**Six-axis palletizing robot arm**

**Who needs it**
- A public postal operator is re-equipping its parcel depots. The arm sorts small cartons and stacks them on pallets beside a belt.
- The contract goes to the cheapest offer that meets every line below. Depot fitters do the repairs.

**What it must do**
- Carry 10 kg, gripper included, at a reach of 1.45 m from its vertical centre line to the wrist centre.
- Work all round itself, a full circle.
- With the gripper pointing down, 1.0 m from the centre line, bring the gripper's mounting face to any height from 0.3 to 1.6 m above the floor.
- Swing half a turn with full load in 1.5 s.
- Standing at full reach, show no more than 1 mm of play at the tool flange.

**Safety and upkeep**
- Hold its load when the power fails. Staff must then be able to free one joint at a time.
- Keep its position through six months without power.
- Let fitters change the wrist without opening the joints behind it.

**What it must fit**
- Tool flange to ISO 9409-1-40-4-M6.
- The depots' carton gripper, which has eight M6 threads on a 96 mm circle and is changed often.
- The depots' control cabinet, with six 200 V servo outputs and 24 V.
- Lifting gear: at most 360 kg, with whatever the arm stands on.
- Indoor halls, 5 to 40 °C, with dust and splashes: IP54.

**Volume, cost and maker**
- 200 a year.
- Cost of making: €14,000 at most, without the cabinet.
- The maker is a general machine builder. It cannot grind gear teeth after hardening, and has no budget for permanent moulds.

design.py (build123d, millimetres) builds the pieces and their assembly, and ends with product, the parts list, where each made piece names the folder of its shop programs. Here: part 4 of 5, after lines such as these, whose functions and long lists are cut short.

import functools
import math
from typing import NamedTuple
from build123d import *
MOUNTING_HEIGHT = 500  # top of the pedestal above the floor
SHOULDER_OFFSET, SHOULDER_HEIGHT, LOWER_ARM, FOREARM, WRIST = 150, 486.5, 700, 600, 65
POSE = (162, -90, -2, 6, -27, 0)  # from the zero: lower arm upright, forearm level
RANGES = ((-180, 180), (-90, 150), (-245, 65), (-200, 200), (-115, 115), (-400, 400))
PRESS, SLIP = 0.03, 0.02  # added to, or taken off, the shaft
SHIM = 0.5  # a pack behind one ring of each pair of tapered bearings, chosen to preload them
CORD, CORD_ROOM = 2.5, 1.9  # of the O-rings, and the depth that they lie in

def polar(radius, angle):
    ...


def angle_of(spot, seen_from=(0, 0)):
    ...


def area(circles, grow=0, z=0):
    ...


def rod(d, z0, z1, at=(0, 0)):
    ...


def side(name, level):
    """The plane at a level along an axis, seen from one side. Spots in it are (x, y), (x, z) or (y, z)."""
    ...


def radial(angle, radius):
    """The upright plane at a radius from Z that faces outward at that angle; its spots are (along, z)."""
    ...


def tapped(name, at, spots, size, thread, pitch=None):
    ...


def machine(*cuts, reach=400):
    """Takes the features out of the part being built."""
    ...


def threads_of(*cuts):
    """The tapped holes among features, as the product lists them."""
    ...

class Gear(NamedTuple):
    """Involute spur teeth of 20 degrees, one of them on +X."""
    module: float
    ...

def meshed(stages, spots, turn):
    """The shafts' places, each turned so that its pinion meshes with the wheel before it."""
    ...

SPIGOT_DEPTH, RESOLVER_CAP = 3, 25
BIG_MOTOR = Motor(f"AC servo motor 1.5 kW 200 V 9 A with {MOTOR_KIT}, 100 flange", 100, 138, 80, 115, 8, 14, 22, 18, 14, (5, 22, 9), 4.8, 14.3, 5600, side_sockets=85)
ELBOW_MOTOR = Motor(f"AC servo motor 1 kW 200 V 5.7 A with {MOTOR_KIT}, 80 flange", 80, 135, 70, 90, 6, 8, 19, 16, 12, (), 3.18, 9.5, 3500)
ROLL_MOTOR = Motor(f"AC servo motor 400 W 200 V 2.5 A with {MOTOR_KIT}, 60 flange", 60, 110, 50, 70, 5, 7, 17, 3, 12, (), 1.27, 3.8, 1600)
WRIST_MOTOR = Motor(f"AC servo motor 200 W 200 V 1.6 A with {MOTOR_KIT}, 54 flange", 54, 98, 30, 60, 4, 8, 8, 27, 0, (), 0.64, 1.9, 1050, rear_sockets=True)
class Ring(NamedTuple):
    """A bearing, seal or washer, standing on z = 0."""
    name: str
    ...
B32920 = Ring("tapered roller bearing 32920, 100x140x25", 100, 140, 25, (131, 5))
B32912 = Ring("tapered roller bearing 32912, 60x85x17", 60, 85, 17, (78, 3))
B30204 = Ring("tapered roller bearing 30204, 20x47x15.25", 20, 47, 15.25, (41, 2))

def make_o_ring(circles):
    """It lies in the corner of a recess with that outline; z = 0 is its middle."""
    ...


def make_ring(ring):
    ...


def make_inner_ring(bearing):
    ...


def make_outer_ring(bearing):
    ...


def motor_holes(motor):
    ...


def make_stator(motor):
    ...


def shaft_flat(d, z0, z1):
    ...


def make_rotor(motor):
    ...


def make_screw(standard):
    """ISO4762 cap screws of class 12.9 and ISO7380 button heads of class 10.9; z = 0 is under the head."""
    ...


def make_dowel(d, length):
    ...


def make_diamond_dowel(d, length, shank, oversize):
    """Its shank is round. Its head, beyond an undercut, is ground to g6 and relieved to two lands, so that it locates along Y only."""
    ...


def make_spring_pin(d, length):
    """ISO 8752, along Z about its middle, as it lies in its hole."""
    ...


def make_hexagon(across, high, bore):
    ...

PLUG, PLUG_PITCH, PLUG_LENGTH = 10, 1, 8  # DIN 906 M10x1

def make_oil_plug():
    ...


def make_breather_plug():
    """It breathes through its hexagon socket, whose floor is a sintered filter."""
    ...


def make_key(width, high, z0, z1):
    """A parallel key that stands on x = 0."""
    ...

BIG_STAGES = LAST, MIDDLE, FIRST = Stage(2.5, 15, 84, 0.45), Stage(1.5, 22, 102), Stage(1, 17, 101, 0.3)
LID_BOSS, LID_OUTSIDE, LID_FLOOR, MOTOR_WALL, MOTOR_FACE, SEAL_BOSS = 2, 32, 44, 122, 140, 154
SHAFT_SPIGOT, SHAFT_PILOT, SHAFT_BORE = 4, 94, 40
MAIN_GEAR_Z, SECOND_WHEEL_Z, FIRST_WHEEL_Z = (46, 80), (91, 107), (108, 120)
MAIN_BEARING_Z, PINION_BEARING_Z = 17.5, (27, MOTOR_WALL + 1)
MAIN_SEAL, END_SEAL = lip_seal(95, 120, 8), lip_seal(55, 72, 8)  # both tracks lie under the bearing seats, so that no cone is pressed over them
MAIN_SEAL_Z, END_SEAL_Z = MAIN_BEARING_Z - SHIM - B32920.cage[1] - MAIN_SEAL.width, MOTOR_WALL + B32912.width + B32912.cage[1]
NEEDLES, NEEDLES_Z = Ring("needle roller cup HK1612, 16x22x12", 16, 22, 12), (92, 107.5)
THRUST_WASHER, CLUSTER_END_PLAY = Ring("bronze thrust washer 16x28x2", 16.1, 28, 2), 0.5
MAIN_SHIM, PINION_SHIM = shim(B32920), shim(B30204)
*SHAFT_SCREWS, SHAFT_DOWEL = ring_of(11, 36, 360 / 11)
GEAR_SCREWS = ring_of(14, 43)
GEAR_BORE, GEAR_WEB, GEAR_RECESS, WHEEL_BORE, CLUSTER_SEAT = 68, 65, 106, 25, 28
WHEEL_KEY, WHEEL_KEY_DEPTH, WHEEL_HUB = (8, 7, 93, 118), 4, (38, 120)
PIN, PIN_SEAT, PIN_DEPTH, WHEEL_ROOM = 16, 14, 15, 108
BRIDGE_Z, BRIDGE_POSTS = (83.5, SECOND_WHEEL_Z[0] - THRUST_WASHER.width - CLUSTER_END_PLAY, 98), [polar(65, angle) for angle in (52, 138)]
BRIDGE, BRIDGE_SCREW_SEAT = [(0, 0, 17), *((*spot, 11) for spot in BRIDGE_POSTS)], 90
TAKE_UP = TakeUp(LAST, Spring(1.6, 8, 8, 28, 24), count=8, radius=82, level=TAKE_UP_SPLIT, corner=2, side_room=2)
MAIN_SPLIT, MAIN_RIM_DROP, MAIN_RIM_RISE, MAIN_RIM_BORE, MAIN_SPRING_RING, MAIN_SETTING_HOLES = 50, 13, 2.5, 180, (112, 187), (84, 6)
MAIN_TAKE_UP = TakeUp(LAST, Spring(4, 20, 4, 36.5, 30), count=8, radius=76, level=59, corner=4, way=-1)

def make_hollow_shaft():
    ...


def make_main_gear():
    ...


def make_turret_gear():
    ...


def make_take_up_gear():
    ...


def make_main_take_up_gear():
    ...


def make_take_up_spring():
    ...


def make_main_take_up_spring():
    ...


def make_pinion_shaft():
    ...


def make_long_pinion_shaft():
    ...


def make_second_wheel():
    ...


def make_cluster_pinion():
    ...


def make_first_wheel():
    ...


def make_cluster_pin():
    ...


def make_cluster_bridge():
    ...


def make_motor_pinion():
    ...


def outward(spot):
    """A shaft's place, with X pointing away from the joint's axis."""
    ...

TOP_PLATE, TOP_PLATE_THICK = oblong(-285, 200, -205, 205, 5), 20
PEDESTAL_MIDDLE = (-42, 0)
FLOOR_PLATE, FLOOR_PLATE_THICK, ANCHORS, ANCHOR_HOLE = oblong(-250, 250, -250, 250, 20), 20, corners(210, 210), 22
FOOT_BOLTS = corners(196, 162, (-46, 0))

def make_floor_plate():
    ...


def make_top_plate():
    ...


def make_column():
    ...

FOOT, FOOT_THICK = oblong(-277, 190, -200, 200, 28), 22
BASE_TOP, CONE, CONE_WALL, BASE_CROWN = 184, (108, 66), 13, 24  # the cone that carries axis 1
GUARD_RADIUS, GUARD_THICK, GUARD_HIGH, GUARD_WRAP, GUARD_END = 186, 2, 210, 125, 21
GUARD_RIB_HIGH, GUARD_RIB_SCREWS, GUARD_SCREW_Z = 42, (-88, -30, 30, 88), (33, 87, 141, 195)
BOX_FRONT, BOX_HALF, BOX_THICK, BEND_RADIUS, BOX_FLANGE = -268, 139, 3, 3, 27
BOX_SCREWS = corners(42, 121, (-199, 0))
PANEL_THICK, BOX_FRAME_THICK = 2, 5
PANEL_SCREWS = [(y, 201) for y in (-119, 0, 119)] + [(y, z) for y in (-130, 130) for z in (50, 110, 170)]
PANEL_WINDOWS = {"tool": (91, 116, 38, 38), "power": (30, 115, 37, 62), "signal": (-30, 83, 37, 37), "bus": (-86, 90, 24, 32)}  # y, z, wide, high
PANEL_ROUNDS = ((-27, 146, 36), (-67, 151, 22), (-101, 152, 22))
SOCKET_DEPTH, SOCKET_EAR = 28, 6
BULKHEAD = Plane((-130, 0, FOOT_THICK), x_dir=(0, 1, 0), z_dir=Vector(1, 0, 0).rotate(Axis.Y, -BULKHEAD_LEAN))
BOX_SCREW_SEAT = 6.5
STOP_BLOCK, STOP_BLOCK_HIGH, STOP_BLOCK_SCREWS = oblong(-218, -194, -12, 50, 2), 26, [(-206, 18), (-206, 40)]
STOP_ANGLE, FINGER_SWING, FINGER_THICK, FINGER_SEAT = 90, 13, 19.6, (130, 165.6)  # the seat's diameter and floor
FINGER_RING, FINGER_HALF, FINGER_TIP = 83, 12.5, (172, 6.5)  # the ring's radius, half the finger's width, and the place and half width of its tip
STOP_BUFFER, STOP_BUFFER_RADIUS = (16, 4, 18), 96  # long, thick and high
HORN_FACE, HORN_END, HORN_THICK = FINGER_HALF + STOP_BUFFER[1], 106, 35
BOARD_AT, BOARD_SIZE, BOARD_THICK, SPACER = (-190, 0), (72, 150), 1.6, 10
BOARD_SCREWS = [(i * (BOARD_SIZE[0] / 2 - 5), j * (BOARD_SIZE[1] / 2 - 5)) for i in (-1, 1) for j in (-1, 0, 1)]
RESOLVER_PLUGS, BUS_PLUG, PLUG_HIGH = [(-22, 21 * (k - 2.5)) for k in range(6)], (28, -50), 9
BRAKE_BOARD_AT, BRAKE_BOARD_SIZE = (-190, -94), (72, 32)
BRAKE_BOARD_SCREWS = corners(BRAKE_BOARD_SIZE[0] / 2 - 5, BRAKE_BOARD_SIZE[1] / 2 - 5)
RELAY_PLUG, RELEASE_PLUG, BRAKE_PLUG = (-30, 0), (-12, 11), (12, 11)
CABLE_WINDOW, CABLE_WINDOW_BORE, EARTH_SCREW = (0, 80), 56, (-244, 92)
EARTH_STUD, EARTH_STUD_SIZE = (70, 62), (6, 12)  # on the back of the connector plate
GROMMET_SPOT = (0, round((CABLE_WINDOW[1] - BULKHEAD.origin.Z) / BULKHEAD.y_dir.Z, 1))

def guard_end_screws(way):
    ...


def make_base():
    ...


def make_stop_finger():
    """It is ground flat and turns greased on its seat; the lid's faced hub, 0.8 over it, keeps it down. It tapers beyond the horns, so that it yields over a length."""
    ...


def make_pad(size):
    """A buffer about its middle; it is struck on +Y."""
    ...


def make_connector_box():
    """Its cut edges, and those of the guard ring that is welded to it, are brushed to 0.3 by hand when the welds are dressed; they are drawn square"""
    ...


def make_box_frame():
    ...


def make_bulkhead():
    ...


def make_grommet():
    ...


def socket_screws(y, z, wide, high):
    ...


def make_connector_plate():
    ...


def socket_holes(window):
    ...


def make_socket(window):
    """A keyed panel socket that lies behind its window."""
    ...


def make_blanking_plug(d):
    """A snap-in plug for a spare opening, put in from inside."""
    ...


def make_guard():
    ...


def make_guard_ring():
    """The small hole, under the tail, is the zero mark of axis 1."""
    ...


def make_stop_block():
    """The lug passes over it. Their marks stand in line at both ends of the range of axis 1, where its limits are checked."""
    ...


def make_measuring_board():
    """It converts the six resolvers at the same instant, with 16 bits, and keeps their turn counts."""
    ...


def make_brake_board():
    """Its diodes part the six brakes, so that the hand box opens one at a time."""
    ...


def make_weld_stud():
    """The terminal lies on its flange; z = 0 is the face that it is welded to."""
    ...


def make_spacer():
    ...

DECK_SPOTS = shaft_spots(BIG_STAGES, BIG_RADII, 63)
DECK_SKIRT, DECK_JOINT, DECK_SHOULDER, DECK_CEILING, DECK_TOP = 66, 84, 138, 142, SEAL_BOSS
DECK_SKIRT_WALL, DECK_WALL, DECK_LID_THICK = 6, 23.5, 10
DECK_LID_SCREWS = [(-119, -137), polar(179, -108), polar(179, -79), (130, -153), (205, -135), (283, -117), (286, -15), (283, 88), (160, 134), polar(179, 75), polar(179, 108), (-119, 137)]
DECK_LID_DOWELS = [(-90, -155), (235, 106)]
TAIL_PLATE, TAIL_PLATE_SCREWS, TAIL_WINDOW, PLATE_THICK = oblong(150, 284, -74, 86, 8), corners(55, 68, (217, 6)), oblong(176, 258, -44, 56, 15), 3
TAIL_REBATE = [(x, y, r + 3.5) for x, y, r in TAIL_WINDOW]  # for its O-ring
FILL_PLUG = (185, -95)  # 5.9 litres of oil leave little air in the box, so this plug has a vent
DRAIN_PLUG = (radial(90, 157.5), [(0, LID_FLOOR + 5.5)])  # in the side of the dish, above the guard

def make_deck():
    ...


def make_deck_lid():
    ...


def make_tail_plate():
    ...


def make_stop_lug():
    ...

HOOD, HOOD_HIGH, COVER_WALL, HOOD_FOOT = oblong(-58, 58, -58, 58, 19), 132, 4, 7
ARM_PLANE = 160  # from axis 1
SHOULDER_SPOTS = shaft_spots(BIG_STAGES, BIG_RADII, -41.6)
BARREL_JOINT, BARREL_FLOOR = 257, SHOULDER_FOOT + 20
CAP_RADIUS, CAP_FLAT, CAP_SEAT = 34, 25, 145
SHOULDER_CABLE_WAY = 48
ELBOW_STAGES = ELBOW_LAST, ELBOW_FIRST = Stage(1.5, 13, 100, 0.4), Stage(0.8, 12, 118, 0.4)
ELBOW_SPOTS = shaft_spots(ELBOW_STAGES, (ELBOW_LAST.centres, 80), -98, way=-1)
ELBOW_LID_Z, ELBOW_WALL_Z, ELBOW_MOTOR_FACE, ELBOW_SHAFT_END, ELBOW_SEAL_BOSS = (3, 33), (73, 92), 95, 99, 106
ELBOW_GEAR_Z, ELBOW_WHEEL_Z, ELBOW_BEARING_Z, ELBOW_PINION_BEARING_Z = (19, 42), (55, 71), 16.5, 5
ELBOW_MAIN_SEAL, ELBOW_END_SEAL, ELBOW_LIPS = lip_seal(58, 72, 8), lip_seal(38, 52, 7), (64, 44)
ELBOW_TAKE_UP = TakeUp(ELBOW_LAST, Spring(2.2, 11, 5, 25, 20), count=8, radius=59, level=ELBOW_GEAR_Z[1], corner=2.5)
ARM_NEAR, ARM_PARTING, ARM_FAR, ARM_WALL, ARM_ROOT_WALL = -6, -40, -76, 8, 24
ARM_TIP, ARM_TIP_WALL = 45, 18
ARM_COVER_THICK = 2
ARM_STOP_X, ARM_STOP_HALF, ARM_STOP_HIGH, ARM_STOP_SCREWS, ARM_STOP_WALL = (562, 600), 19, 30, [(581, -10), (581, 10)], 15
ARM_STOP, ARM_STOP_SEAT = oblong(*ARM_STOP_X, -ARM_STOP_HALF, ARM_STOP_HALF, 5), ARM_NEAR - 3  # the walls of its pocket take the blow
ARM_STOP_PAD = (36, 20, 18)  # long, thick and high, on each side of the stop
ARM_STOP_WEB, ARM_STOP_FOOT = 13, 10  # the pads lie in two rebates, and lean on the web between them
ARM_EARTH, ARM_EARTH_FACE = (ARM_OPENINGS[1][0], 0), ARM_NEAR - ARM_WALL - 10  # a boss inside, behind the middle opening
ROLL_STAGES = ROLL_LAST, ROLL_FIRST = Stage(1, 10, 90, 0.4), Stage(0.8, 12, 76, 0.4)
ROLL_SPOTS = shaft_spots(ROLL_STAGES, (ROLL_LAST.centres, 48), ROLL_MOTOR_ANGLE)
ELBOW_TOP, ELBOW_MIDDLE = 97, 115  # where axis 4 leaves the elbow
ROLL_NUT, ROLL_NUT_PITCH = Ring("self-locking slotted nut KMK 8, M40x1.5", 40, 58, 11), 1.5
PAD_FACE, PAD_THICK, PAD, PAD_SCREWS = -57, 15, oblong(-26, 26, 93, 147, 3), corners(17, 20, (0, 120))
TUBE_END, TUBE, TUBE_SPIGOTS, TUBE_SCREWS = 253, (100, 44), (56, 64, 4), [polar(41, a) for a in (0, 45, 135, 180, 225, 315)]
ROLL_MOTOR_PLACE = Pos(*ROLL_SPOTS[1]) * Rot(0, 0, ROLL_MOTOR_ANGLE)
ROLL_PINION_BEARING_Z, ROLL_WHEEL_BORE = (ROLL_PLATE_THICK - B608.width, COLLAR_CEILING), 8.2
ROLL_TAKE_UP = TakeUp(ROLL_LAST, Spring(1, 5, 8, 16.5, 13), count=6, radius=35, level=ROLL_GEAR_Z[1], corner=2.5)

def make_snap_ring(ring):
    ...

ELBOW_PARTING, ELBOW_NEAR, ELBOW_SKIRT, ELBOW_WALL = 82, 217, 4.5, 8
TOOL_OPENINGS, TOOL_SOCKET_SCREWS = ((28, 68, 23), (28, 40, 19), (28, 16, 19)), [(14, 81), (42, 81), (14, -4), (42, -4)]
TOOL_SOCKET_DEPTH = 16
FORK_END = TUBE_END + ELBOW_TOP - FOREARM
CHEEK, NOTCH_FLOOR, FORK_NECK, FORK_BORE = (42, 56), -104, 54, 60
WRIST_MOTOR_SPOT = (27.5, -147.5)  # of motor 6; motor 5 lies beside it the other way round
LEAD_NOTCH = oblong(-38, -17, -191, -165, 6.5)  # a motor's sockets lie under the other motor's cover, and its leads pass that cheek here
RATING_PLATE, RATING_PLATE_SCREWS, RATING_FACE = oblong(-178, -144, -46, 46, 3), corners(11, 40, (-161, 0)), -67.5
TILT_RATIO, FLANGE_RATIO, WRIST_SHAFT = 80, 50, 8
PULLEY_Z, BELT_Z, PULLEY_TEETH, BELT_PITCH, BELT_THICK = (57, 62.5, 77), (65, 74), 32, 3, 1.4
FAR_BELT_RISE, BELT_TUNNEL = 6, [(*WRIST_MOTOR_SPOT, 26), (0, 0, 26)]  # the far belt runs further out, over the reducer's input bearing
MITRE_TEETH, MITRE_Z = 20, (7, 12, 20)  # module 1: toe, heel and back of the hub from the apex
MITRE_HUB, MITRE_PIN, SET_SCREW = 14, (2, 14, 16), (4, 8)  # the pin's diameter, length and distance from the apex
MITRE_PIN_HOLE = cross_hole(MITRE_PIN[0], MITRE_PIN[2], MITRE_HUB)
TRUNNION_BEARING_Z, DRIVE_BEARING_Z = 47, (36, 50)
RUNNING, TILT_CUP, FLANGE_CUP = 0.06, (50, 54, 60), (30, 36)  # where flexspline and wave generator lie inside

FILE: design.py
def make_mitre_gear():
    """Straight bevel teeth of module 1 that run to the apex at the origin."""
    pitch, slant = MITRE_TEETH / 2, math.sqrt(2)
    flank = [((r / slant) / (pitch - (r - pitch * slant) / slant), half * slant) for r, half in Gear(1, MITRE_TEETH * slant).flank()]
    tooth = [(r, -half) for r, half in flank] + flank[::-1]
    section = lambda z: Face(Wire.make_polygon([(*polar(r * z, 360 * k / MITRE_TEETH + half), z) for k in range(MITRE_TEETH) for r, half in tooth]))
    toe, heel, back = MITRE_Z
    with BuildPart() as part:
        loft([section(toe), section(heel)], ruled=True)
        with BuildSketch(Plane.XZ):
            Polygon((0, toe), (2 * pitch - toe, toe), (2 * pitch - heel, heel), (0, heel), align=None)
        revolve(axis=Axis.Z, mode=Mode.INTERSECT)
        add(rod(MITRE_HUB, heel - 1, back))
        add(rod(WRIST_SHAFT, toe, back), mode=Mode.SUBTRACT)
        machine(MITRE_PIN_HOLE)
    return part.part


PULLEY_RADIUS = (PULLEY_TEETH * BELT_PITCH / math.pi - 0.76) / 2
SET_SCREW_HOLE = tapped("set screw", side("+X", PULLEY_RADIUS), [(0, sum(BELT_Z) / 2)], SET_SCREW[0], PULLEY_RADIUS - 2)  # through a tooth gap, onto the shaft's flat


def make_pulley(start, flange):
    """An HTD 3M pulley with a flat in its bore and a hub from start. Its flange lies under the belt (-1) or over it (1), so that the two of a drive guide it."""
    d, low, high = 2 * PULLEY_RADIUS, BELT_Z[0] - 0.5, BELT_Z[1] + 0.5
    with BuildPart() as part:
        with BuildSketch(Plane.XY.offset(low)):
            Circle(d / 2)
            with PolarLocations(d / 2 - 0.2, PULLEY_TEETH):
                Circle(0.9, mode=Mode.SUBTRACT)
        extrude(amount=high - low)
        edge = high if flange > 0 else low
        add([rod(d + 4, edge, edge + flange), rod(12, start, PULLEY_Z[2])])
        add(rod(WRIST_SHAFT + PRESS, start, PULLEY_Z[2]) - shaft_flat(WRIST_SHAFT + 0.04, PULLEY_Z[1] + 1, PULLEY_Z[2]), mode=Mode.SUBTRACT)
        machine(SET_SCREW_HOLE)
    return part.part


def make_belt():
    wheels = [(*WRIST_MOTOR_SPOT, PULLEY_RADIUS), (0, 0, PULLEY_RADIUS)]
    with BuildPart() as part:
        with BuildSketch(Plane.XY.offset(BELT_Z[0])):
            add(area(wheels, BELT_THICK))
            add(area(wheels), mode=Mode.SUBTRACT)
        extrude(amount=BELT_Z[1] - BELT_Z[0])
    return part.part


# ================================================================== Where the links stand
FLIP = Rot(180, 0, 0)
BASE = Pos(0, 0, MOUNTING_HEIGHT)
PANEL = BASE * Location(Plane.YZ.offset(BOX_FRONT))
BOARD = BASE * Pos(*BOARD_AT, FOOT_THICK + SPACER)
BRAKE_BOARD = BASE * Pos(*BRAKE_BOARD_AT, FOOT_THICK + SPACER)
SHAFT_1 = BASE * Pos(0, 0, BASE_TOP)
DECK_AT = SHAFT_1 * Rot(0, 0, POSE[0] - 180)
FINGER_AT = BASE * Pos(0, 0, FINGER_SEAT[1]) * Rot(0, 0, STOP_ANGLE)
HOOD_AT = DECK_AT * Pos(*DECK_SPOTS[2], DECK_TOP)
SHOULDER_AT = DECK_AT * Pos(-SHOULDER_OFFSET, ARM_PLANE, SHOULDER_HEIGHT - BASE_TOP) * Rot(90, 0, 0)
ARM_AT = SHOULDER_AT * Rot(0, 0, POSE[1] + 90)
SHAFT_3 = ARM_AT * Pos(LOWER_ARM, 0, ARM_TIP)
ELBOW_AT = SHAFT_3 * Rot(0, 0, POSE[2])
COLLAR_AT = ELBOW_AT * Pos(0, ELBOW_TOP, ELBOW_MIDDLE) * Rot(-90, 0, 0)
FOREARM_AT = COLLAR_AT * Rot(0, 0, POSE[3])
FORK_AT = FOREARM_AT * Pos(0, 0, FOREARM - ELBOW_TOP) * Rot(90, 0, 0)
FORK_FAR = FORK_AT * Rot(0, 180, 0)
TILT_AT = FORK_AT * Rot(0, 0, POSE[4])
TILT_FAR = TILT_AT * Rot(0, 180, 0)
NECK_AT = TILT_AT * Rot(-90, 0, 0)
TOOL_AT = NECK_AT * Rot(0, 0, POSE[5])
PAD_AT = COLLAR_AT * Location(side("-Y", PAD_FACE)[0])
RATING_AT = FORK_AT * Location(Plane.YZ.offset(RATING_FACE - ARM_COVER_THICK))

# Pinion shaft, cluster (axes 1 and 2 only) and motor of each gear train, turned into mesh.
TRAIN = {
    1: [DECK_AT * at for at in meshed(BIG_STAGES, DECK_SPOTS, 180 - POSE[0] + TAKE_UP.turn / 2)],
    2: [SHOULDER_AT * at for at in meshed(BIG_STAGES, SHOULDER_SPOTS, POSE[1] + 90 + MAIN_TAKE_UP.turn / 2)],
    3: [ELBOW_AT * at for at in meshed(ELBOW_STAGES, ELBOW_SPOTS, -POSE[2] + ELBOW_TAKE_UP.turn / 2)],
    4: [COLLAR_AT * at for at in meshed(ROLL_STAGES, ROLL_SPOTS, POSE[3] + ROLL_TAKE_UP.turn / 2)]}
MOTOR_AT = {
    1: DECK_AT * Pos(*DECK_SPOTS[2], MOTOR_FACE) * Rot(0, 0, -90),
    2: SHOULDER_AT * Pos(*SHOULDER_SPOTS[2], MOTOR_FACE),
    3: ELBOW_AT * Pos(*ELBOW_SPOTS[1], ELBOW_MOTOR_FACE),
    4: COLLAR_AT * ROLL_MOTOR_PLACE * Rot(0, 0, -90) * FLIP,
    5: FORK_FAR * Pos(*WRIST_MOTOR_SPOT, CHEEK[1]) * Rot(0, 0, -90) * FLIP,
    6: FORK_AT * Pos(*WRIST_MOTOR_SPOT, CHEEK[1]) * Rot(0, 0, -90) * FLIP}
MOTORS = {1: BIG_MOTOR, 2: BIG_MOTOR, 3: ELBOW_MOTOR, 4: ROLL_MOTOR, 5: WRIST_MOTOR, 6: WRIST_MOTOR}
HOUSING = {1: DECK_AT, 2: SHOULDER_AT}
CLUSTER_AT = {1: DECK_AT * outward(DECK_SPOTS[1]), 2: SHOULDER_AT * outward(SHOULDER_SPOTS[1])}
SHAFT = {1: (SHAFT_1, "base"), 2: (ARM_AT, "lower arm")}
LAST_PINION = {1: "Pinion shaft-1", 2: "Long pinion shaft-1"}
PINION_BEARINGS_AT = {k: [TRAIN[k][0] * Pos(0, 0, z) for z in (PINION_BEARING_Z[0] - drop, PINION_BEARING_Z[1])] for k, drop in ((1, 0), (2, MAIN_RIM_DROP))}
WRIST_SIDE = {5: FORK_FAR, 6: FORK_AT}
BELT_AT = {5: FORK_FAR * Pos(0, 0, FAR_BELT_RISE), 6: FORK_AT}


def up(z):
    return Pos(0, 0, z)


def on(frame, at, spots):
    """Places on a face of a piece, with z pointing out of it."""
    plane, out = at
    return [frame * Location(plane) * Pos(*spot[:2]) * (FLIP if out < 0 else Location()) for spot in spots]


def point(frame, *xyz):
    return [round(v, 3) for v in (frame * Pos(*xyz)).position]


def heading(frame, *xyz):
    return [round(v, 6) for v in ((frame * Pos(*xyz)).position - frame.position).normalized()]


# ================================================================== Parts list
CREAM, STEEL, IRON, DUCTILE, CAST_ALU, BAR_ALU = "#e2e0c8 paint", "mild steel S235", "cast iron", "ductile iron", "aluminium A356", "aluminium 6061-T6"
SHEET, SHAFT_STEEL, GEAR_STEEL = "steel DC01", "alloy steel 42CrMo4", "case-hardening steel 16MnCr5"
PIECES, COPIES = {}, {}


def fit(name, entry, shape, *where):
    """Copies of a piece, given as (body, place or places); they are noted for the parts list."""
    PIECES[name], placed = entry, []
    for body, places in where:
        for place in places if isinstance(places, list) else [places]:
            placed.append(place * shape)
            COPIES[f"{name}-{len(placed)}"] = (name, body, place)
    return placed


def made(name, material, finish, shape, *where):
    entry = {"folder": name.lower().replace(" ", "_").replace("-", "_"), "material": material, "finish": finish}
    return fit(name, entry, shape, *where)


def bought(name, article, shape, *where, **words):
    return fit(name, {"bought": article, **words}, shape, *where)


def screws(name, standard, *where, finish="blackened steel"):
    return bought(name, standard, make_screw(standard), *where, finish=finish)


def dowels(name, d, length, sunk_in, *where):
    return bought(name, f"ISO2338 {d}x{length}", make_dowel(d, length), *((body, [at * up(-sunk_in) for at in places]) for body, places in where))


def clocking(frame, at, spots, centre=(0, 0)):
    """Places on a face of a piece, each with its x on the line from the spigot or round dowel that centres the joint."""
    return [place * Rot(0, 0, at[1] * angle_of(spot, centre)) for place, spot in zip(on(frame, at, spots), spots)]

def diamond_dowels(name, d, length, sunk_in, *where, oversize=0):
    """Where a spigot or a round dowel centres a joint, these clock it. They are pressed in with their lands square to the line from that centre, so their distance from it may vary."""
    return bought(name, f"diamond dowel pin {d}x{length}, shank {d + oversize:g}x{sunk_in}, hardened and ground", make_diamond_dowel(d, length, sunk_in, oversize),
                  *((body, [at * up(-sunk_in) for at in places]) for body, places in where), material="bearing steel 100Cr6", finish="steel")


def spring_pins(name, pin, *where):
    """Across shafts, given as (body, the shaft's place at the pin)."""
    article = f"spring pin ISO 8752 {pin[0]}x{pin[1]}"
    return bought(name, article, make_spring_pin(*pin[:2]), *((body, at * Rot(0, 90, 0)) for body, at in where), material="spring steel", finish="blackened steel")


def shims(name, pack, *where):
    return bought(name, pack.name, make_ring(pack), *((body, at * up(-SHIM)) for body, at in where), material="spring steel", finish="steel")


def snap_ring(name, ring, *where):
    return bought(name, ring.name, make_snap_ring(ring), *where, material="spring steel", finish="blackened steel", flexible=True)


def o_rings(name, recess, *where):
    """Under faces, given as (body, the place of the face)."""
    return bought(name, f"ORING {recess - 2 * CORD:g}x{CORD}", make_o_ring([(0, 0, recess / 2)]), *((body, at * up(-CORD_ROOM / 2)) for body, at in where), material="rubber NBR", finish="black rubber")


def pulleys(name, start, flange, *where):
    article = f"timing pulley HTD 3M, {PULLEY_TEETH} teeth, one flange, {PULLEY_Z[2] - start:g} long, {WRIST_SHAFT} bore with flat"
    return bought(name, article, make_pulley(start, flange), *where, material=BAR_ALU, finish="aluminium", threads=threads_of(SET_SCREW_HOLE))


def buffers(name, size, shore, *where):
    article = "polyurethane buffer {:g}x{:g}x{:g}, {} Shore A".format(*sorted(size, reverse=True), shore)
    return bought(name, article, make_pad(size), *where, material="TPU", finish=CREAM)


def liners(name, bore, z0, z1, *where):
    """Bonded in with epoxy, they keep the harness off the steel of a hollow shaft."""
    tube = Ring(f"polyamide liner tube {bore - 2}x{bore}, {z1 - z0:g} long", bore - 2, bore - 0.1, z1 - z0)
    return bought(name, tube.name, make_ring(tube), *((body, at * up(z0)) for body, at in where), material="PA6", finish="white plastic")


def inner_rings(name, bearing, *where):
    return bought(name, bearing.name, make_inner_ring(bearing), *where, material="bearing steel 100Cr6", finish="steel")


def outer_rings(name, bearing, *where):
    return bought(name, bearing.name, make_outer_ring(bearing), *where, material="bearing steel 100Cr6", finish="steel")


def seals(name, seal, *where):
    return bought(name, seal.name, make_ring(seal._replace(outside=seal.outside + 0.2)), *where, material="rubber FKM", finish="brown rubber")


def stators(name, motor, *where):
    threads = {"threads": threads_of(motor_holes(motor))} if not motor.socket else {}
    return bought(name, motor.name, make_stator(motor), *where, finish="black paint", grams=round(0.93 * motor.grams), **threads)


def rotors(name, motor, *where):
    return bought(name, motor.name, make_rotor(motor), *where, finish="steel", material="steel C45")


def cable_clamp(name, bundle, bore, long, body, place):
    """A split rubber bush that grips the harness in a bore. It has a hole for each lead; one hole is drawn"""
    bush = Ring(f"split cable clamp bush {bundle}x{bore}x{long}", bundle, bore + 1, long)
    return bought(name, bush.name, make_ring(bush), (body, place), material="rubber NBR", finish="black rubber")


def sockets(name, article, window):
    window = PANEL_WINDOWS[window]
    return bought(name, article, make_socket(window), ("base", PANEL * Pos(*window[:2])), finish="black plastic", material="PA6-GF30 V0", threads=threads_of(socket_holes(window)))


def named(name, *bodies):
    """The copies of a piece, in those bodies if any are given; or the one copy named."""
    return [copy for copy, (piece, body, _) in COPIES.items() if name == copy or name == piece and (not bodies or body in bodies)]


WAYS = {"+X": (1, 0, 0), "-X": (-1, 0, 0), "+Y": (0, 1, 0), "-Y": (0, -1, 0), "+Z": (0, 0, 1), "-Z": (0, 0, -1)}


def put(name, way="+Z", travel=60, body=None):
    """Steps that bring the copies of a piece in along one of their own axes; those that come the same way share a step."""
    ways = {}
    for copy in named(name, *[body] * bool(body)):
        ways.setdefault(tuple(heading(COPIES[copy][2], *WAYS[way])), []).append(copy)
    return [{"put": copies, "from": list(direction), "travel": travel} for direction, copies in ways.items()]


def put_along(name, frame, way, travel=60):
    return [{"put": named(name) or [name], "from": heading(frame, *WAYS[way]), "travel": travel}]


def put_unit(copies, way="+Z", travel=60):
    """One step for the parts of a bought unit."""
    return [{"put": list(copies), "from": heading(COPIES[copies[0]][2], *WAYS[way]), "travel": travel}]


def put_bearing(name, k, way, travel=150):
    return put_unit((f"{name} outer-{k}", f"{name} inner-{k}"), way, travel)


def built(name, first, *later):
    """A group that is built aside: its first piece, and the steps that follow."""
    return [{"group": name, "steps": [{"put": first if isinstance(first, list) else [first]}, *(step for steps_ in later for step in steps_)]}]


def bring(group, frame, way, travel):
    return group + put_along("@" + group[-1]["group"], frame, way, travel)


def joined(kind, *pairs):
    return [[a, b, kind] for first, b in pairs for a in named(first)]


def hinge(name, on_body, moves, frame, z=0, **words):
    return {"name": name, "type": "hinge", "on": on_body, "moves": moves, "at": point(frame, 0, 0, z), "axis": heading(frame, 0, 0, 1), **words}


def axis(k, on_body, moves, frame, z=0):
    return hinge(f"axis {k}", on_body, moves, frame, z, range=[end - POSE[k - 1] for end in RANGES[k - 1]])


def geared(follows, drive, ratio, follower, driver, **words):
    return {"follows": follows, "drive": drive, "ratio": round(ratio, 6), "between": [follower, driver], **words}


def sprung(name, take_up):
    """The springs of a split gear, each from end to end."""
    return [{"copy": copy, "from": [body, point(place, 0, 0, 0)], "to": [body, point(place, 0, 0, take_up.spring.fitted)]} for copy, (piece, body, place) in COPIES.items() if piece == name]


def split_gear_steps(name, frame):
    """The output gear of axis 3 or 4 with its springs, take-up gear and snap ring."""
    return built(f"{name.lower()} gear", f"{name} gear-1", put_along(f"{name} take-up spring", frame, "+Z"), put(f"{name} take-up gear"), put(f"{name} snap ring"))


def big_gearbox_steps(k, lid, *lid_fittings):
    """Axis 1 or 2, from the fast end to the slow end, then the lid and the motor.
    The tapered bearings come apart: their cups are pressed into housing and lid, and their cones onto the shafts at the bench, so that no force passes the rollers."""
    frame, shaft_body = HOUSING[k], SHAFT[k][1]
    motor_screws = named("Big motor screw")[4 * k - 4:4 * k]
    take_up, fixed_half = {1: ("Take-up", "Turret gear"), 2: ("Main take-up", "Main gear")}[k]
    gear = [*put(f"{take_up} gear", "+Z", 130), *put_along(f"{take_up} spring", frame, "+Z"), *put(fixed_half, "+Z", 130)]
    return [
        *put(f"End seal-{k}", "-Z", 150), *put(f"End bearing outer-{k}", "-Z", 150), *put(f"Pinion bearing outer-{2 * k}", "-Z", 150),
        *put(f"Cluster pin-{k}", "-Z", 150), *put(f"Thrust washer-{2 * k}", "-Z", 150),
        *bring(built(f"cluster {k}", f"Cluster pinion-{k}", put(f"First wheel-{k}"), put(f"Needle bearing-{2 * k - 1}", "-Z"), put(f"Needle bearing-{2 * k}")), frame, "-Z", 150),
        *bring(built(f"pinion shaft {k}", LAST_PINION[k], put(f"Wheel key-{k}", "+X"), put(f"Second wheel-{k}", "+Z", 80),
                     put(f"Pinion bearing inner-{2 * k}"), put(f"Pinion bearing inner-{2 * k - 1}", "-Z")), frame, "-Z", 150),
        *put(f"Thrust washer-{2 * k - 1}", "-Z", 150), *put(f"Cluster bridge-{k}", "-Z", 150), *put_unit(named("Bridge screw")[2 * k - 2:2 * k], travel=150),
        *bring(built(f"main shaft {k}", f"Hollow shaft-{k}", put(f"Shaft liner-{k}", travel=180), gear, put("Gear screw", "+Z", 140, shaft_body),
                     put(f"End bearing inner-{k}"), put(f"Main bearing inner-{k}", "-Z")), frame, "-Z", 200),
        *put(f"{lid} dowel"), *put(f"{lid} diamond dowel"),
        *bring(built(f"gear lid {k}", f"{lid}-1", put(f"Main seal-{k}", travel=100), put(f"Main shim-{k}", travel=100), put(f"Main bearing outer-{k}", travel=150),
                     put(f"Pinion shim-{k}", travel=100), put(f"Pinion bearing outer-{2 * k - 1}", travel=150), *(put(name) for name in lid_fittings)), frame, "-Z", 150),
        *put(f"{lid} screw"), *put(f"Motor ring-{k}", travel=300),
        *bring(built(f"motor {k}", [f"Big stator-{k}", f"Big rotor-{k}"], put(f"Motor pinion-{k}", "-Z"), put(f"Motor pin-{k}")), frame, "+Z", 400), *put_unit(motor_screws, "+Z", 400)]


def belt_drive_steps(k, driven_pulley):
    n, frame = k - 4, WRIST_SIDE[k]
    four = lambda name: put_unit(named(name)[4 * n - 4:4 * n])
    return [*bring(built(f"motor {k}", [f"Wrist stator-{n}", f"Wrist rotor-{n}"], put(f"Motor plate-{n}"), four("Wrist motor screw"), put(f"Motor pulley-{n}"), put(f"Set screw-{n}")), frame, "+Z", 130),
            *four("Motor plate screw"), *put(f"Belt-{n}"), *put(driven_pulley), *put(f"Set screw-{n + 2}")]


# ================================================================== Harness
# The leads have no jackets. They are loose ETFE cores for torsion, screened, in a braided sleeve, as robot harnesses are.
# The harness is laid without twist at the middle of each range. With its slack turns it takes 250 degrees a metre on axis 1, 320 on axis 4, and under 220 on axes 2 and 3.
LEADS = {  # diameter, and the place in the bundle as radius and angle
    "tool": (5, 0, 0), "earth": (3, 12, 90),
    "power 1": (8, 14, 0), "resolver 1": (4.5, 13.5, 45), "power 2": (8, 14, 270), "resolver 2": (4.5, 13.5, 315),
    "power 3": (7, 7.8, 135), "resolver 3": (4.5, 7.6, 180), "power 4": (6, 7.6, 225), "resolver 4": (4.5, 7.6, 270),
    "power 5": (6, 7.6, 315), "resolver 5": (4.5, 7.6, 0), "power 6": (6, 7.6, 45), "resolver 6": (4.5, 7.6, 90)}
WRIST_LEADS, WRIST_LAY = {"power 5": 0, "resolver 5": 90, "power 6": 180, "resolver 6": 270}, 4  # their closer lay from the elbow on: angles and radius
BEND = 3.1  # bend radius in diameters
OVER_MOTOR_2, IN_ARM = 270, -54


def at(body, frame, *xyz):
    return body, (frame * Pos(*xyz)).position


BASE_TURN = [  # from axis 1 down, once round the inside of the base, and out into the connector box
    at("base", BASE, 0, 0, BASE_TOP), at("base", BASE, 0, 0, 110),
    *(at("base", BASE, *polar(radius, angle), z) for radius, angle, z in ((22, 240, 62), (52, 190, 30), (70, 140, 23), (72, 90, 23), (70, 40, 28), (67, -10, 42), (61, -60, 58), (48, -115, 74))),
    at("base", BASE, -48, *CABLE_WINDOW), at("base", BASE, -166, *CABLE_WINDOW)]
TRUNK = [  # the corners of the bundle, from the top of the base to the elbow
    at("base", BASE, 0, 0, BASE_TOP - BASE_CROWN), at("frame", SHOULDER_AT, SHOULDER_OFFSET, BARREL_FLOOR, ARM_PLANE), at("frame", SHOULDER_AT, SHOULDER_OFFSET, -40, ARM_PLANE),
    at("frame", SHOULDER_AT, SHOULDER_OFFSET, -40, OVER_MOTOR_2), at("frame", SHOULDER_AT, 0, 0, OVER_MOTOR_2), at("frame", SHOULDER_AT, 0, 0, 200),
    at("lower arm", ARM_AT, 0, 0, IN_ARM), at("lower arm", ARM_AT, LOWER_ARM, 0, IN_ARM), at("elbow", ELBOW_AT, 0, 0, ELBOW_PARTING)]
TO_SHOULDER, TO_ARM = 2, 7  # how many of them a lead passes that ends there
ELBOW_TURN = [  # the leads of the wrist go once round the elbow's free side, and up the forearm
    *(at("elbow", ELBOW_AT, *corner) for corner in ((0, 0, 100), (0, 0, 132), (-70, -20, 138), (-70, 0, 188), (-70, 62, 182), (-70, 62, 124), (-45, 12, ELBOW_MIDDLE + 2), (0, 38, ELBOW_MIDDLE), (0, ELBOW_TOP - 10, ELBOW_MIDDLE))),
    at("forearm", FORK_AT, 0, FORK_END + 10, 0), at("forearm", FORK_AT, 0, FORK_END + 28, 0)]


def beside(bundle, frame, radius, angle):
    """The corners of a lead beside those of a bundle, which starts along the frame's Z."""
    aside, found = (frame * Pos(polar(radius, angle))).position - frame.position, []
    ways = [(b - a).normalized() for (_, a), (_, b) in zip(bundle, bundle[1:])]
    for (body, corner), come, go in zip(bundle, ways[:1] + ways, ways + ways[-1:]):
        aside -= come * (aside.dot(come + go) / come.dot(come + go))
        found.append((body, corner + aside))
        aside -= go * aside.dot(go)
    return found


def in_trunk(lead, count=len(TRUNK)):
    """From the connector box on."""
    return beside(BASE_TURN, BASE, *LEADS[lead][1:])[:0:-1] + beside(TRUNK, BASE, *LEADS[lead][1:])[:count]


def cable(d, finish, corners_):
    """A cable that runs straight from corner to corner and bends round each."""
    through = []
    for k, (body, here) in enumerate(corners_):
        come = (here - corners_[k - 1][1] if k else corners_[1][1] - here).normalized()
        go = (corners_[k + 1][1] - here).normalized() if k + 1 < len(corners_) else come
        reach = BEND * d * math.tan(math.radians(come.get_angle(go)) / 2)
        for spot, way in [(here - come * reach, come), (here + go * reach, go)] if reach > 0.5 else [(here, go)]:
            through.append([body, [round(v, 2) for v in spot], [round(v, 4) for v in way]])
    return {"d": d, "finish": finish, "through": through}


def harness():
    def socket(window, y=0, z=0, out=0):
        """A pin at the back of a socket, and a corner further in."""
        return [at("base", PANEL, PANEL_WINDOWS[window][0] + y, PANEL_WINDOWS[window][1] + z, SOCKET_DEPTH + way) for way in (0, out)]

    def plug(board, spot, high):
        return [at("base", board, *spot, z) for z in (BOARD_THICK + PLUG_HIGH, high)]

    def plugged(k, which, out):
        body = ("frame", "frame", "elbow", "elbow", "forearm", "forearm")[k - 1]
        return [at(body, MOTOR_AT[k] * Location(MOTORS[k].terminal(which)), 0, 0, z) for z in (out, 0)]

    def risen(lead, z):
        """Straight on through the elbow's clamp."""
        body, corner = in_trunk(lead)[-1]
        return body, corner + Vector(heading(ELBOW_AT, 0, 0, 1)) * (z - ELBOW_PARTING)

    def to_wrist_motor(lead, k, which):
        """Through the notch in the other cheek."""
        notch = MOTOR_AT[k] * Location(WRIST_MOTOR.terminal(which)) * Pos(WRIST_MOTOR_SPOT[1] - LEAD_NOTCH[0][1] + 1.5, 0)
        return [*in_trunk(lead), *beside(ELBOW_TURN, ELBOW_AT, WRIST_LAY, WRIST_LEADS[lead])[1:], at("forearm", notch, 0, 0, -32), at("forearm", notch, 0, 0, 19), *plugged(k, which, 19)]

    base, shoulder, arm, elbow = (functools.partial(at, *link) for link in (("base", BASE), ("frame", SHOULDER_AT), ("lower arm", ARM_AT), ("elbow", ELBOW_AT)))
    ways = {
        "power 1": [*in_trunk("power 1", TO_SHOULDER), shoulder(165, -108, 157), *plugged(1, 1, 63)],
        "resolver 1": [*in_trunk("resolver 1", TO_SHOULDER), shoulder(158, -106, 148), *plugged(1, -1, 45)],
        "power 2": [*in_trunk("power 2", TO_SHOULDER), shoulder(155, -106, 177), shoulder(190, -90, 186), *plugged(2, 1, 52)],
        "resolver 2": [*in_trunk("resolver 2", TO_SHOULDER), shoulder(163, -116, 167), shoulder(179, -112, 188), *plugged(2, -1, 41)],
        "power 3": [*in_trunk("power 3"), risen("power 3", 124), elbow(16, -29, 136), elbow(48, -32, 150), elbow(47, -70, 178), *plugged(3, 1, 22)],
        "resolver 3": [*in_trunk("resolver 3"), risen("resolver 3", 116), elbow(14, -28, 122), elbow(48, -36, 134), elbow(45, -88, 175), *plugged(3, -1, 20)],
        "power 4": [*in_trunk("power 4"), risen("power 4", 140), elbow(-48, 5, 158), elbow(-42, 7, 194), *plugged(4, 1, 34)],
        "resolver 4": [*in_trunk("resolver 4"), risen("resolver 4", 148), elbow(-28, -8, 168), elbow(-24, -12, 192), *plugged(4, -1, 26)],
        **{f"{kind} {k}": to_wrist_motor(f"{kind} {k}", k, which) for k in (5, 6) for kind, which in (("power", 1), ("resolver", -1))}}
    cables = []
    for k in range(1, 7):
        cables += [cable(LEADS[f"power {k}"][0], "orange rubber", [*socket("power", 8 if k % 2 else -8, 18 * ((k - 1) // 2 - 1), 16), *ways[f"power {k}"]]),
                   cable(LEADS[f"resolver {k}"][0], "blue rubber", [*plug(BOARD, RESOLVER_PLUGS[k - 1], 42), *ways[f"resolver {k}"]])]
    x, y, d = TOOL_OPENINGS[0]
    level, earth = ELBOW_NEAR - COVER_WALL - TOOL_SOCKET_DEPTH + 5, functools.partial(cable, LEADS["earth"][0], "green and yellow plastic")
    return cables + [
        cable(LEADS["tool"][0], "grey rubber", [*socket("tool", out=14), *in_trunk("tool"), elbow(0, 0, 140), elbow(-25, 26, 160), elbow(-25, y, level), elbow(x - (d + 1) / 2, y, level)]),
        cable(5, "grey rubber", [*socket("signal", out=14), *plug(BOARD, BUS_PLUG, 51)[::-1]]),
        cable(4, "black rubber", [*socket("power", -8, 27, 20), *plug(BRAKE_BOARD, RELAY_PLUG, 40)[::-1]]),
        cable(5, "black rubber", [*socket("bus", out=38), *plug(BRAKE_BOARD, RELEASE_PLUG, 30)[::-1]]),
        cable(5, "black rubber", [*plug(BRAKE_BOARD, BRAKE_PLUG, 100), *socket("power", 8, 27, 40)[::-1]]),
        earth([*socket("power", 0, -28, 14), base(-240, 58, 50), base(EARTH_SCREW[0], EARTH_SCREW[1] - 22, FOOT_THICK + 2), base(EARTH_SCREW[0], EARTH_SCREW[1] - 6, FOOT_THICK + 1.6)]),
        earth([*socket("power", 10, -28, 14), at("base", PANEL, 46, 56, 42), at("base", PANEL, 46, EARTH_STUD[1], 2.5), at("base", PANEL, EARTH_STUD[0] - 6, EARTH_STUD[1], 2.5)]),
        earth([*socket("power", -10, -28, 14), *in_trunk("earth", TO_ARM), arm(ARM_EARTH[0] - 70, 14, IN_ARM), arm(ARM_EARTH[0] - 25, 0, ARM_EARTH_FACE - 2), arm(ARM_EARTH[0] - 6, 0, ARM_EARTH_FACE - 1.6)])]


if __name__ == "__main__":
    both = (1, 2)
    plug_thread = [{"male": True, "d": PLUG, "pitch": PLUG_PITCH, "from": [0, 0, 0], "to": [0, 0, -PLUG_LENGTH]}]
    oil_plug = dict(finish=CREAM, material=STEEL, threads=plug_thread)
    spacer_threads = [{"male": True, "d": 3, "pitch": 0.5, "from": [0, 0, 0], "to": [0, 0, -6]}, {"male": False, "d": 3, "pitch": 0.5, "from": [0, 0, SPACER], "to": [0, 0, SPACER - 7]}]
    elbow_pinion_bearings = [TRAIN[3][0] * up(z) for z in (ELBOW_PINION_BEARING_Z, ELBOW_WALL_Z[0])]
    roll_pinion_bearings = [TRAIN[4][0] * up(z) for z in ROLL_PINION_BEARING_Z]
    drive_bearings = [TILT_AT * up(z) for z in DRIVE_BEARING_Z]
    motor_plates = {k: frame * Pos(*WRIST_MOTOR_SPOT, CHEEK[1]) for k, frame in WRIST_SIDE.items()}
    tilt_reducer, flange_reducer = (f"strain wave reducer, flat type, size {size}, {ratio}:1, unit with input shaft and crossed roller bearing" for size, ratio in ((20, TILT_RATIO), (17, FLANGE_RATIO)))
    cap_at = SHOULDER_AT * Pos(*SHOULDER_SPOTS[0], CAP_SEAT)
    rotor_at = {1: TRAIN[1][2] * up(MOTOR_FACE), 2: TRAIN[2][2] * up(MOTOR_FACE), 3: TRAIN[3][1] * up(ELBOW_MOTOR_FACE), 4: TRAIN[4][1] * FLIP}
    motor_pulleys = [(f"rotor {k}", frame * Pos(*WRIST_MOTOR_SPOT) * Rot(0, 0, -90)) for k, frame in BELT_AT.items()]
    driven_pulleys = [("wave 5", BELT_AT[5]), ("drive shaft", TILT_AT)]
    mitre_gears = [("drive shaft", TILT_AT), ("wave 6", NECK_AT * Rot(0, 0, 180 / MITRE_TEETH))]
    earth_points = [("base", BASE * Pos(*EARTH_SCREW, FOOT_THICK - 1)), ("lower arm", ARM_AT * Pos(*ARM_EARTH, ARM_EARTH_FACE) * FLIP), ("base", PANEL * Pos(*EARTH_STUD, 1))]
    earth_terminal, earth_washer = Ring("ring terminal M6 for the earth wire, 2.5 mm2", 6.4, 12, 1.6), Ring("toothed lock washer DIN 6798 A M6", 6.4, 11, 0.7)
    over_terminals = [(body, at * up(earth_terminal.width + earth_washer.width)) for body, at in earth_points]
    stud_thread = [{"male": True, "d": EARTH_STUD_SIZE[0], "pitch": 1, "from": [0, 0, 1], "to": [0, 0, EARTH_STUD_SIZE[1]]}]
    stop_buffers_at = [FINGER_AT * Rot(0, 0, way * FINGER_SWING) * Pos(STOP_BUFFER_RADIUS, way * (FINGER_HALF + HORN_FACE) / 2, FINGER_THICK / 2) * Rot(0, 0, 90 + 90 * way) for way in (-1, 1)]
    roll_nut_thread = [{"male": False, "d": ROLL_NUT.bore, "pitch": ROLL_NUT_PITCH, "from": [0, 0, 0], "to": [0, 0, ROLL_NUT.width]}]
    stop_pads_at = [ARM_AT * Pos(sum(ARM_STOP_X) / 2, 0, ARM_STOP_SEAT + ARM_STOP_HIGH - ARM_STOP_PAD[2] / 2) * Rot(0, 0, turn) * Pos(0, (ARM_STOP_WEB + ARM_STOP_PAD[1]) / 2) for turn in (0, 180)]
    boards = ((BOARD, BOARD_SCREWS), (BRAKE_BOARD, BRAKE_BOARD_SCREWS))

    assembly = Compound(children=[
        *made("Floor plate", STEEL, "#2b2e33 paint", make_floor_plate(), ("base", Pos(*PEDESTAL_MIDDLE))),  # Floor plate
        *made("Column", STEEL, "#2b2e33 paint", make_column(), ("base", Pos(*PEDESTAL_MIDDLE, FLOOR_PLATE_THICK))),  # Column
        *made("Top plate", STEEL, CREAM, make_top_plate(), ("base", BASE * up(-TOP_PLATE_THICK))),  # Top plate
        *made("Base", IRON, CREAM, make_base(), ("base", BASE)),  # Base
        *bought("Foot washer", "ISO7089 M16", make_ring(Ring("", 17, 30, 3)), ("base", on(BASE, side("+Z", FOOT_THICK - 1), FOOT_BOLTS)), finish=CREAM),  # Foot washer
        *screws("Foot bolt", "ISO4762 M16x65", ("base", on(BASE, side("+Z", FOOT_THICK + 2), FOOT_BOLTS)), finish=CREAM),  # Foot bolt
        *bought("Foot nut", "ISO4032 M16", make_hexagon(24, 14.8, 16), ("base", on(BASE, side("-Z", -TOP_PLATE_THICK), FOOT_BOLTS))),  # Foot nut
        *made("Connector box", SHEET, CREAM, make_connector_box(), ("base", BASE)),  # Connector box
        *made("Box frame", STEEL, CREAM, make_box_frame(), ("base", PANEL)),  # Box frame
        *made("Bulkhead", SHEET, CREAM, make_bulkhead(), ("base", BASE * Location(BULKHEAD))),  # Bulkhead
        *bought("Grommet", "rubber grommet 42x50x2", make_grommet(), ("base", BASE * Location(BULKHEAD) * Pos(*GROMMET_SPOT)), material="rubber NBR", finish="black rubber"),  # Grommet
        *bought("Box nut", "ISO4032 M6", make_hexagon(10, 5.2, 6), ("base", on(BASE, side("+Z", FOOT_THICK + BOX_THICK), BOX_SCREWS)), material=STEEL, finish=CREAM),  # Box nut
        *bought("Guard nut", "ISO4032 M5", make_hexagon(8, 4.7, 5), *(("base", on(BASE, (radial(way * GUARD_WRAP, GUARD_RADIUS - BOX_THICK)[0], -1), guard_end_screws(way))) for way in (1, -1)),
                material=STEEL, finish=CREAM),  # Guard nut
        *screws("Box screw", "ISO4762 M6x25", ("base", on(BASE, side("-Z", BOX_SCREW_SEAT), BOX_SCREWS))),  # Box screw
        *made("Connector plate", SHEET, CREAM, make_connector_plate(), ("base", PANEL * up(-PANEL_THICK))),  # Connector plate
        *screws("Panel screw", "ISO7380 M5x8", ("base", on(PANEL, side("-Z", -PANEL_THICK), PANEL_SCREWS)), finish=CREAM),  # Panel screw
        *sockets("Power socket", "keyed panel socket, 32 pins 400 V 16 A, for motors, brakes and earth", "power"),  # Power socket
        *sockets("Signal socket", "keyed panel socket, 12 pins 24 V 2 A, for the measuring bus", "signal"),  # Signal socket
        *sockets("User socket", "keyed panel socket, 12 pins 24 V 2 A, for the tool's signals", "tool"),  # User socket
        *sockets("Release socket", "keyed panel socket, 8 pins 24 V 5 A, for the brake release box", "bus"),  # Release socket
        *screws("Socket screw", "ISO7380 M3x8", ("base", on(PANEL, side("-Z", -PANEL_THICK), [s for w in PANEL_WINDOWS.values() for s in socket_screws(*w)])), finish=CREAM),  # Socket screw
        *bought("Large blanking plug", "blanking plug 36", make_blanking_plug(PANEL_ROUNDS[0][2]), ("base", on(PANEL, side("+Z", -PANEL_THICK), PANEL_ROUNDS[:1])), finish="black plastic", material="LDPE"),  # Large blanking plug
        *bought("Small blanking plug", "blanking plug 22", make_blanking_plug(PANEL_ROUNDS[1][2]), ("base", on(PANEL, side("+Z", -PANEL_THICK), PANEL_ROUNDS[1:])), finish="black plastic", material="LDPE"),  # Small blanking plug
        *made("Stop block", STEEL, CREAM, make_stop_block(), ("base", BASE * up(GUARD_HIGH))),  # Stop block
        *screws("Stop block screw", "ISO4762 M6x12", ("base", on(BASE, side("-Z", GUARD_HIGH - BOX_THICK), STOP_BLOCK_SCREWS))),  # Stop block screw
        *made("Stop finger", "structural steel S355", "zinc steel", make_stop_finger(), ("finger", FINGER_AT)),  # Stop finger
        *buffers("Stop buffer", STOP_BUFFER, 90, ("base", stop_buffers_at)),  # Stop buffer
        *made("Guard", SHEET, CREAM, make_guard(), ("base", BASE)),  # Guard
        *made("Guard ring", STEEL, CREAM, make_guard_ring(), ("base", BASE * up(GUARD_HIGH))),  # Guard ring
        *screws("Guard screw", "ISO7380 M5x10", *(("base", on(BASE, radial(way * GUARD_WRAP, GUARD_RADIUS + GUARD_THICK), guard_end_screws(way))) for way in (1, -1)),
                *(("base", on(BASE, radial(a, GUARD_RADIUS + GUARD_THICK), [(0, GUARD_SCREW_Z[0])])) for a in GUARD_RIB_SCREWS), finish=CREAM),  # Guard screw
        *bought("Board spacer", "hexagon spacer M3x10, male and female", make_spacer(), *(("base", on(board, side("+Z", -SPACER), spots)) for board, spots in boards), finish="brass", material="brass C360", threads=spacer_threads),  # Board spacer
        *screws("Earth screw", "ISO4762 M6x10", *over_terminals[:2], finish="zinc steel"),  # Earth screw
        *bought("Earth stud", "earth weld stud M6x12 with a 14 flange", make_weld_stud(), ("base", PANEL * Pos(*EARTH_STUD)), material=STEEL, finish="copper", threads=stud_thread),  # Earth stud
        *bought("Earth nut", "ISO4032 M6", make_hexagon(10, 5.2, 6), over_terminals[2], finish="zinc steel"),  # Earth nut
        *bought("Earth washer", earth_washer.name, make_ring(earth_washer), *((body, at * up(earth_terminal.width)) for body, at in earth_points), material="spring steel", finish="zinc steel"),  # Earth washer
        *bought("Earth terminal", earth_terminal.name, make_ring(earth_terminal), *earth_points, material="copper", finish="tin"),  # Earth terminal
        *cable_clamp("Base cable clamp", 37, CABLE_WINDOW_BORE, 32, "base", BASE * Location(Plane.YZ.offset(-102)) * Pos(*CABLE_WINDOW)),  # Base cable clamp
        *cable_clamp("Shoulder cable clamp", 37, SHOULDER_CABLE_WAY, 12, "frame", DECK_AT * up(DECK_TOP + 1)),  # Shoulder cable clamp
        *cable_clamp("Arm cable clamp", 28, SHAFT_BORE, 16, "lower arm", ARM_AT * up(2 - ARM_ROOT_WALL)),  # Arm cable clamp

        *cable_clamp("Elbow cable clamp", 23, ELBOW_LIPS[1], 6, "elbow", ELBOW_AT * up(ELBOW_SHAFT_END + 0.8)),  # Elbow cable clamp
        *cable_clamp("Wrist cable clamp", 15, FORK_BORE, 8, "forearm", FOREARM_AT * up(TUBE_END + TUBE_SPIGOTS[2] + 1)),  # Wrist cable clamp
        *made("Measuring board", "FR4", "green", make_measuring_board(), ("base", BOARD)),  # Measuring board
        *made("Brake board", "FR4", "green", make_brake_board(), ("base", BRAKE_BOARD)),  # Brake board
        *screws("Board screw", "ISO7380 M3x6", *(("base", on(board, side("+Z", BOARD_THICK), spots)) for board, spots in boards)),  # Board screw

        *made("Hollow shaft", SHAFT_STEEL, "steel", make_hollow_shaft(), *((body, at) for at, body in SHAFT.values())),  # Hollow shaft
        *liners("Shaft liner", SHAFT_BORE, -SHAFT_SPIGOT, SEAL_BOSS - 1, *((body, at) for at, body in SHAFT.values())),  # Shaft liner
        *diamond_dowels("Shaft dowel", 8, 20, 10, *((body, clocking(at, side("+Z", -SHAFT_SPIGOT), [SHAFT_DOWEL])) for at, body in SHAFT.values())),  # Shaft dowel
        *screws("Shaft screw", "ISO4762 M12x35", ("base", on(SHAFT_1, side("-Z", -BASE_CROWN), SHAFT_SCREWS)), ("lower arm", on(ARM_AT, side("-Z", -ARM_ROOT_WALL), SHAFT_SCREWS))),  # Shaft screw
        *made("Turret gear", GEAR_STEEL, "steel", make_turret_gear(), ("base", SHAFT_1)),  # Turret gear
        *made("Take-up gear", GEAR_STEEL, "steel", make_take_up_gear(), ("base", SHAFT_1 * Rot(0, 0, TAKE_UP.turn))),  # Take-up gear
        *made("Take-up spring", "spring steel", "steel", make_take_up_spring(), ("base", TAKE_UP.places(SHAFT_1))),  # Take-up spring
        *made("Main gear", GEAR_STEEL, "steel", make_main_gear(), ("lower arm", ARM_AT)),  # Main gear
        *made("Main take-up gear", GEAR_STEEL, "steel", make_main_take_up_gear(), ("lower arm", ARM_AT * Rot(0, 0, MAIN_TAKE_UP.turn))),  # Main take-up gear
        *made("Main take-up spring", "spring steel", "steel", make_main_take_up_spring(), ("lower arm", MAIN_TAKE_UP.places(ARM_AT))),  # Main take-up spring
        *screws("Gear screw", "ISO4762 M10x35", *((body, on(at, side("+Z", GEAR_WEB), GEAR_SCREWS)) for at, body in SHAFT.values())),  # Gear screw
        *inner_rings("Main bearing inner", B32920, *((body, at * up(MAIN_BEARING_Z)) for at, body in SHAFT.values())),  # Main bearing inner
        *outer_rings("Main bearing outer", B32920, ("frame", [HOUSING[k] * up(MAIN_BEARING_Z) for k in both])),  # Main bearing outer
        *shims("Main shim", MAIN_SHIM, *(("frame", HOUSING[k] * up(MAIN_BEARING_Z)) for k in both)),  # Main shim
        *inner_rings("End bearing inner", B32912, *((body, at * up(MOTOR_WALL)) for at, body in SHAFT.values())),  # End bearing inner
        *outer_rings("End bearing outer", B32912, ("frame", [HOUSING[k] * up(MOTOR_WALL) for k in both])),  # End bearing outer
        *seals("Main seal", MAIN_SEAL, ("frame", [HOUSING[k] * up(MAIN_SEAL_Z) for k in both])),  # Main seal
        *seals("End seal", END_SEAL, ("frame", [HOUSING[k] * up(END_SEAL_Z) for k in both])),  # End seal
        *made("Pinion shaft", GEAR_STEEL, "steel", make_pinion_shaft(), ("pinion 1", TRAIN[1][0])),  # Pinion shaft
        *made("Long pinion shaft", GEAR_STEEL, "steel", make_long_pinion_shaft(), ("pinion 2", TRAIN[2][0])),  # Long pinion shaft
        *bought("Wheel key", "parallel key DIN 6885 A 8x7x25", make_key(*WHEEL_KEY), *((f"pinion {k}", TRAIN[k][0] * Pos(WHEEL_BORE / 2 - WHEEL_KEY_DEPTH, 0)) for k in both), material="steel C45", finish="steel"),  # Wheel key
        *made("Second wheel", GEAR_STEEL, "steel", make_second_wheel(), *((f"pinion {k}", TRAIN[k][0]) for k in both)),  # Second wheel
        *inner_rings("Pinion bearing inner", B30204, *((f"pinion {k}", PINION_BEARINGS_AT[k]) for k in both)),  # Pinion bearing inner
        *outer_rings("Pinion bearing outer", B30204, *(("frame", PINION_BEARINGS_AT[k]) for k in both)),  # Pinion bearing outer
        *shims("Pinion shim", PINION_SHIM, *(("frame", PINION_BEARINGS_AT[k][0]) for k in both)),  # Pinion shim
        *made("Cluster pinion", GEAR_STEEL, "steel", make_cluster_pinion(), *((f"cluster {k}", TRAIN[k][1]) for k in both)),  # Cluster pinion
        *made("First wheel", GEAR_STEEL, "steel", make_first_wheel(), *((f"cluster {k}", TRAIN[k][1]) for k in both)),  # First wheel
        *bought("Needle bearing", NEEDLES.name, make_ring(NEEDLES._replace(bore=PIN + RUNNING, outside=NEEDLES.outside + 0.04)), *((f"cluster {k}", [TRAIN[k][1] * up(z) for z in NEEDLES_Z]) for k in both), material="bearing steel 100Cr6", finish="steel"),  # Needle bearing
        *made("Cluster pin", GEAR_STEEL, "steel", make_cluster_pin(), ("frame", list(CLUSTER_AT.values()))),  # Cluster pin
        *made("Cluster bridge", "steel C45", "steel", make_cluster_bridge(), ("frame", list(CLUSTER_AT.values()))),  # Cluster bridge
        *screws("Bridge screw", "ISO4762 M8x20", *(("frame", on(at, side("-Z", BRIDGE_SCREW_SEAT), BRIDGE_POSTS)) for at in CLUSTER_AT.values())),  # Bridge screw
        *bought("Thrust washer", THRUST_WASHER.name, make_ring(THRUST_WASHER), ("frame", [at * up(z) for at in CLUSTER_AT.values() for z in (BRIDGE_Z[1], FIRST_WHEEL_Z[1])]), material="phosphor bronze", finish="bronze"),  # Thrust washer
        *made("Motor pinion", GEAR_STEEL, "steel", make_motor_pinion(), *((f"rotor {k}", TRAIN[k][2]) for k in both)),  # Motor pinion
        *stators("Big stator", BIG_MOTOR, ("frame", [MOTOR_AT[k] for k in both])),  # Big stator
        *rotors("Big rotor", BIG_MOTOR, *((f"rotor {k}", rotor_at[k]) for k in both)),  # Big rotor
        *spring_pins("Motor pin", BIG_MOTOR.pin, *((f"rotor {k}", rotor_at[k] * up(BIG_MOTOR.pin[2] - BIG_MOTOR.stickout)) for k in both)),  # Motor pin
        *o_rings("Motor ring", BIG_MOTOR.spigot, *(("frame", MOTOR_AT[k] * up(-SPIGOT_DEPTH)) for k in both)),  # Motor ring
        *screws("Big motor screw", "ISO4762 M8x25", *(("frame", on(MOTOR_AT[k], side("+Z", BIG_MOTOR.flange), BIG_MOTOR.bolts())) for k in both)),  # Big motor screw

        *made("Deck", IRON, CREAM, make_deck(), ("frame", DECK_AT)),  # Deck
        *made("Deck lid", IRON, CREAM, make_deck_lid(), ("frame", DECK_AT)),  # Deck lid
        *dowels("Deck lid dowel", 8, 20, 10, ("frame", on(DECK_AT, side("-Z", DECK_JOINT), DECK_LID_DOWELS[:1]))),  # Deck lid dowel
        *diamond_dowels("Deck lid diamond dowel", 8, 20, 10, ("frame", clocking(DECK_AT, side("-Z", DECK_JOINT), DECK_LID_DOWELS[1:], DECK_LID_DOWELS[0]))),  # Deck lid diamond dowel
        *screws("Deck lid screw", "ISO4762 M8x25", ("frame", on(DECK_AT, side("-Z", DECK_JOINT - DECK_LID_THICK + 1), DECK_LID_SCREWS)), finish=CREAM),  # Deck lid screw
        *bought("Deck fill plug", "flush breather plug M10x1, taper thread as DIN 906, with a bare, oil-repelling sintered filter", make_breather_plug(), ("frame", on(DECK_AT, side("+Z", DECK_TOP + 1), [FILL_PLUG])), **oil_plug),  # Deck fill plug
        *bought("Deck drain plug", "magnetic screw plug DIN 906 M10x1", make_oil_plug(), ("frame", on(DECK_AT, *DRAIN_PLUG)), **oil_plug),  # Deck drain plug
        *made("Tail plate", SHEET, CREAM, make_tail_plate(), ("frame", DECK_AT * up(DECK_TOP))),  # Tail plate
        *bought("Tail ring", "O-ring NBR 110x2.5", make_o_ring(TAIL_REBATE), ("frame", DECK_AT * up(DECK_TOP - CORD_ROOM / 2)), material="rubber NBR", finish="black rubber"),  # Tail ring
        *screws("Tail plate screw", "ISO4762 M5x10", ("frame", on(DECK_AT, side("+Z", DECK_TOP + PLATE_THICK), TAIL_PLATE_SCREWS)), finish=CREAM),  # Tail plate screw
        *made("Stop lug", STEEL, CREAM, make_stop_lug(), ("frame", DECK_AT)),  # Stop lug
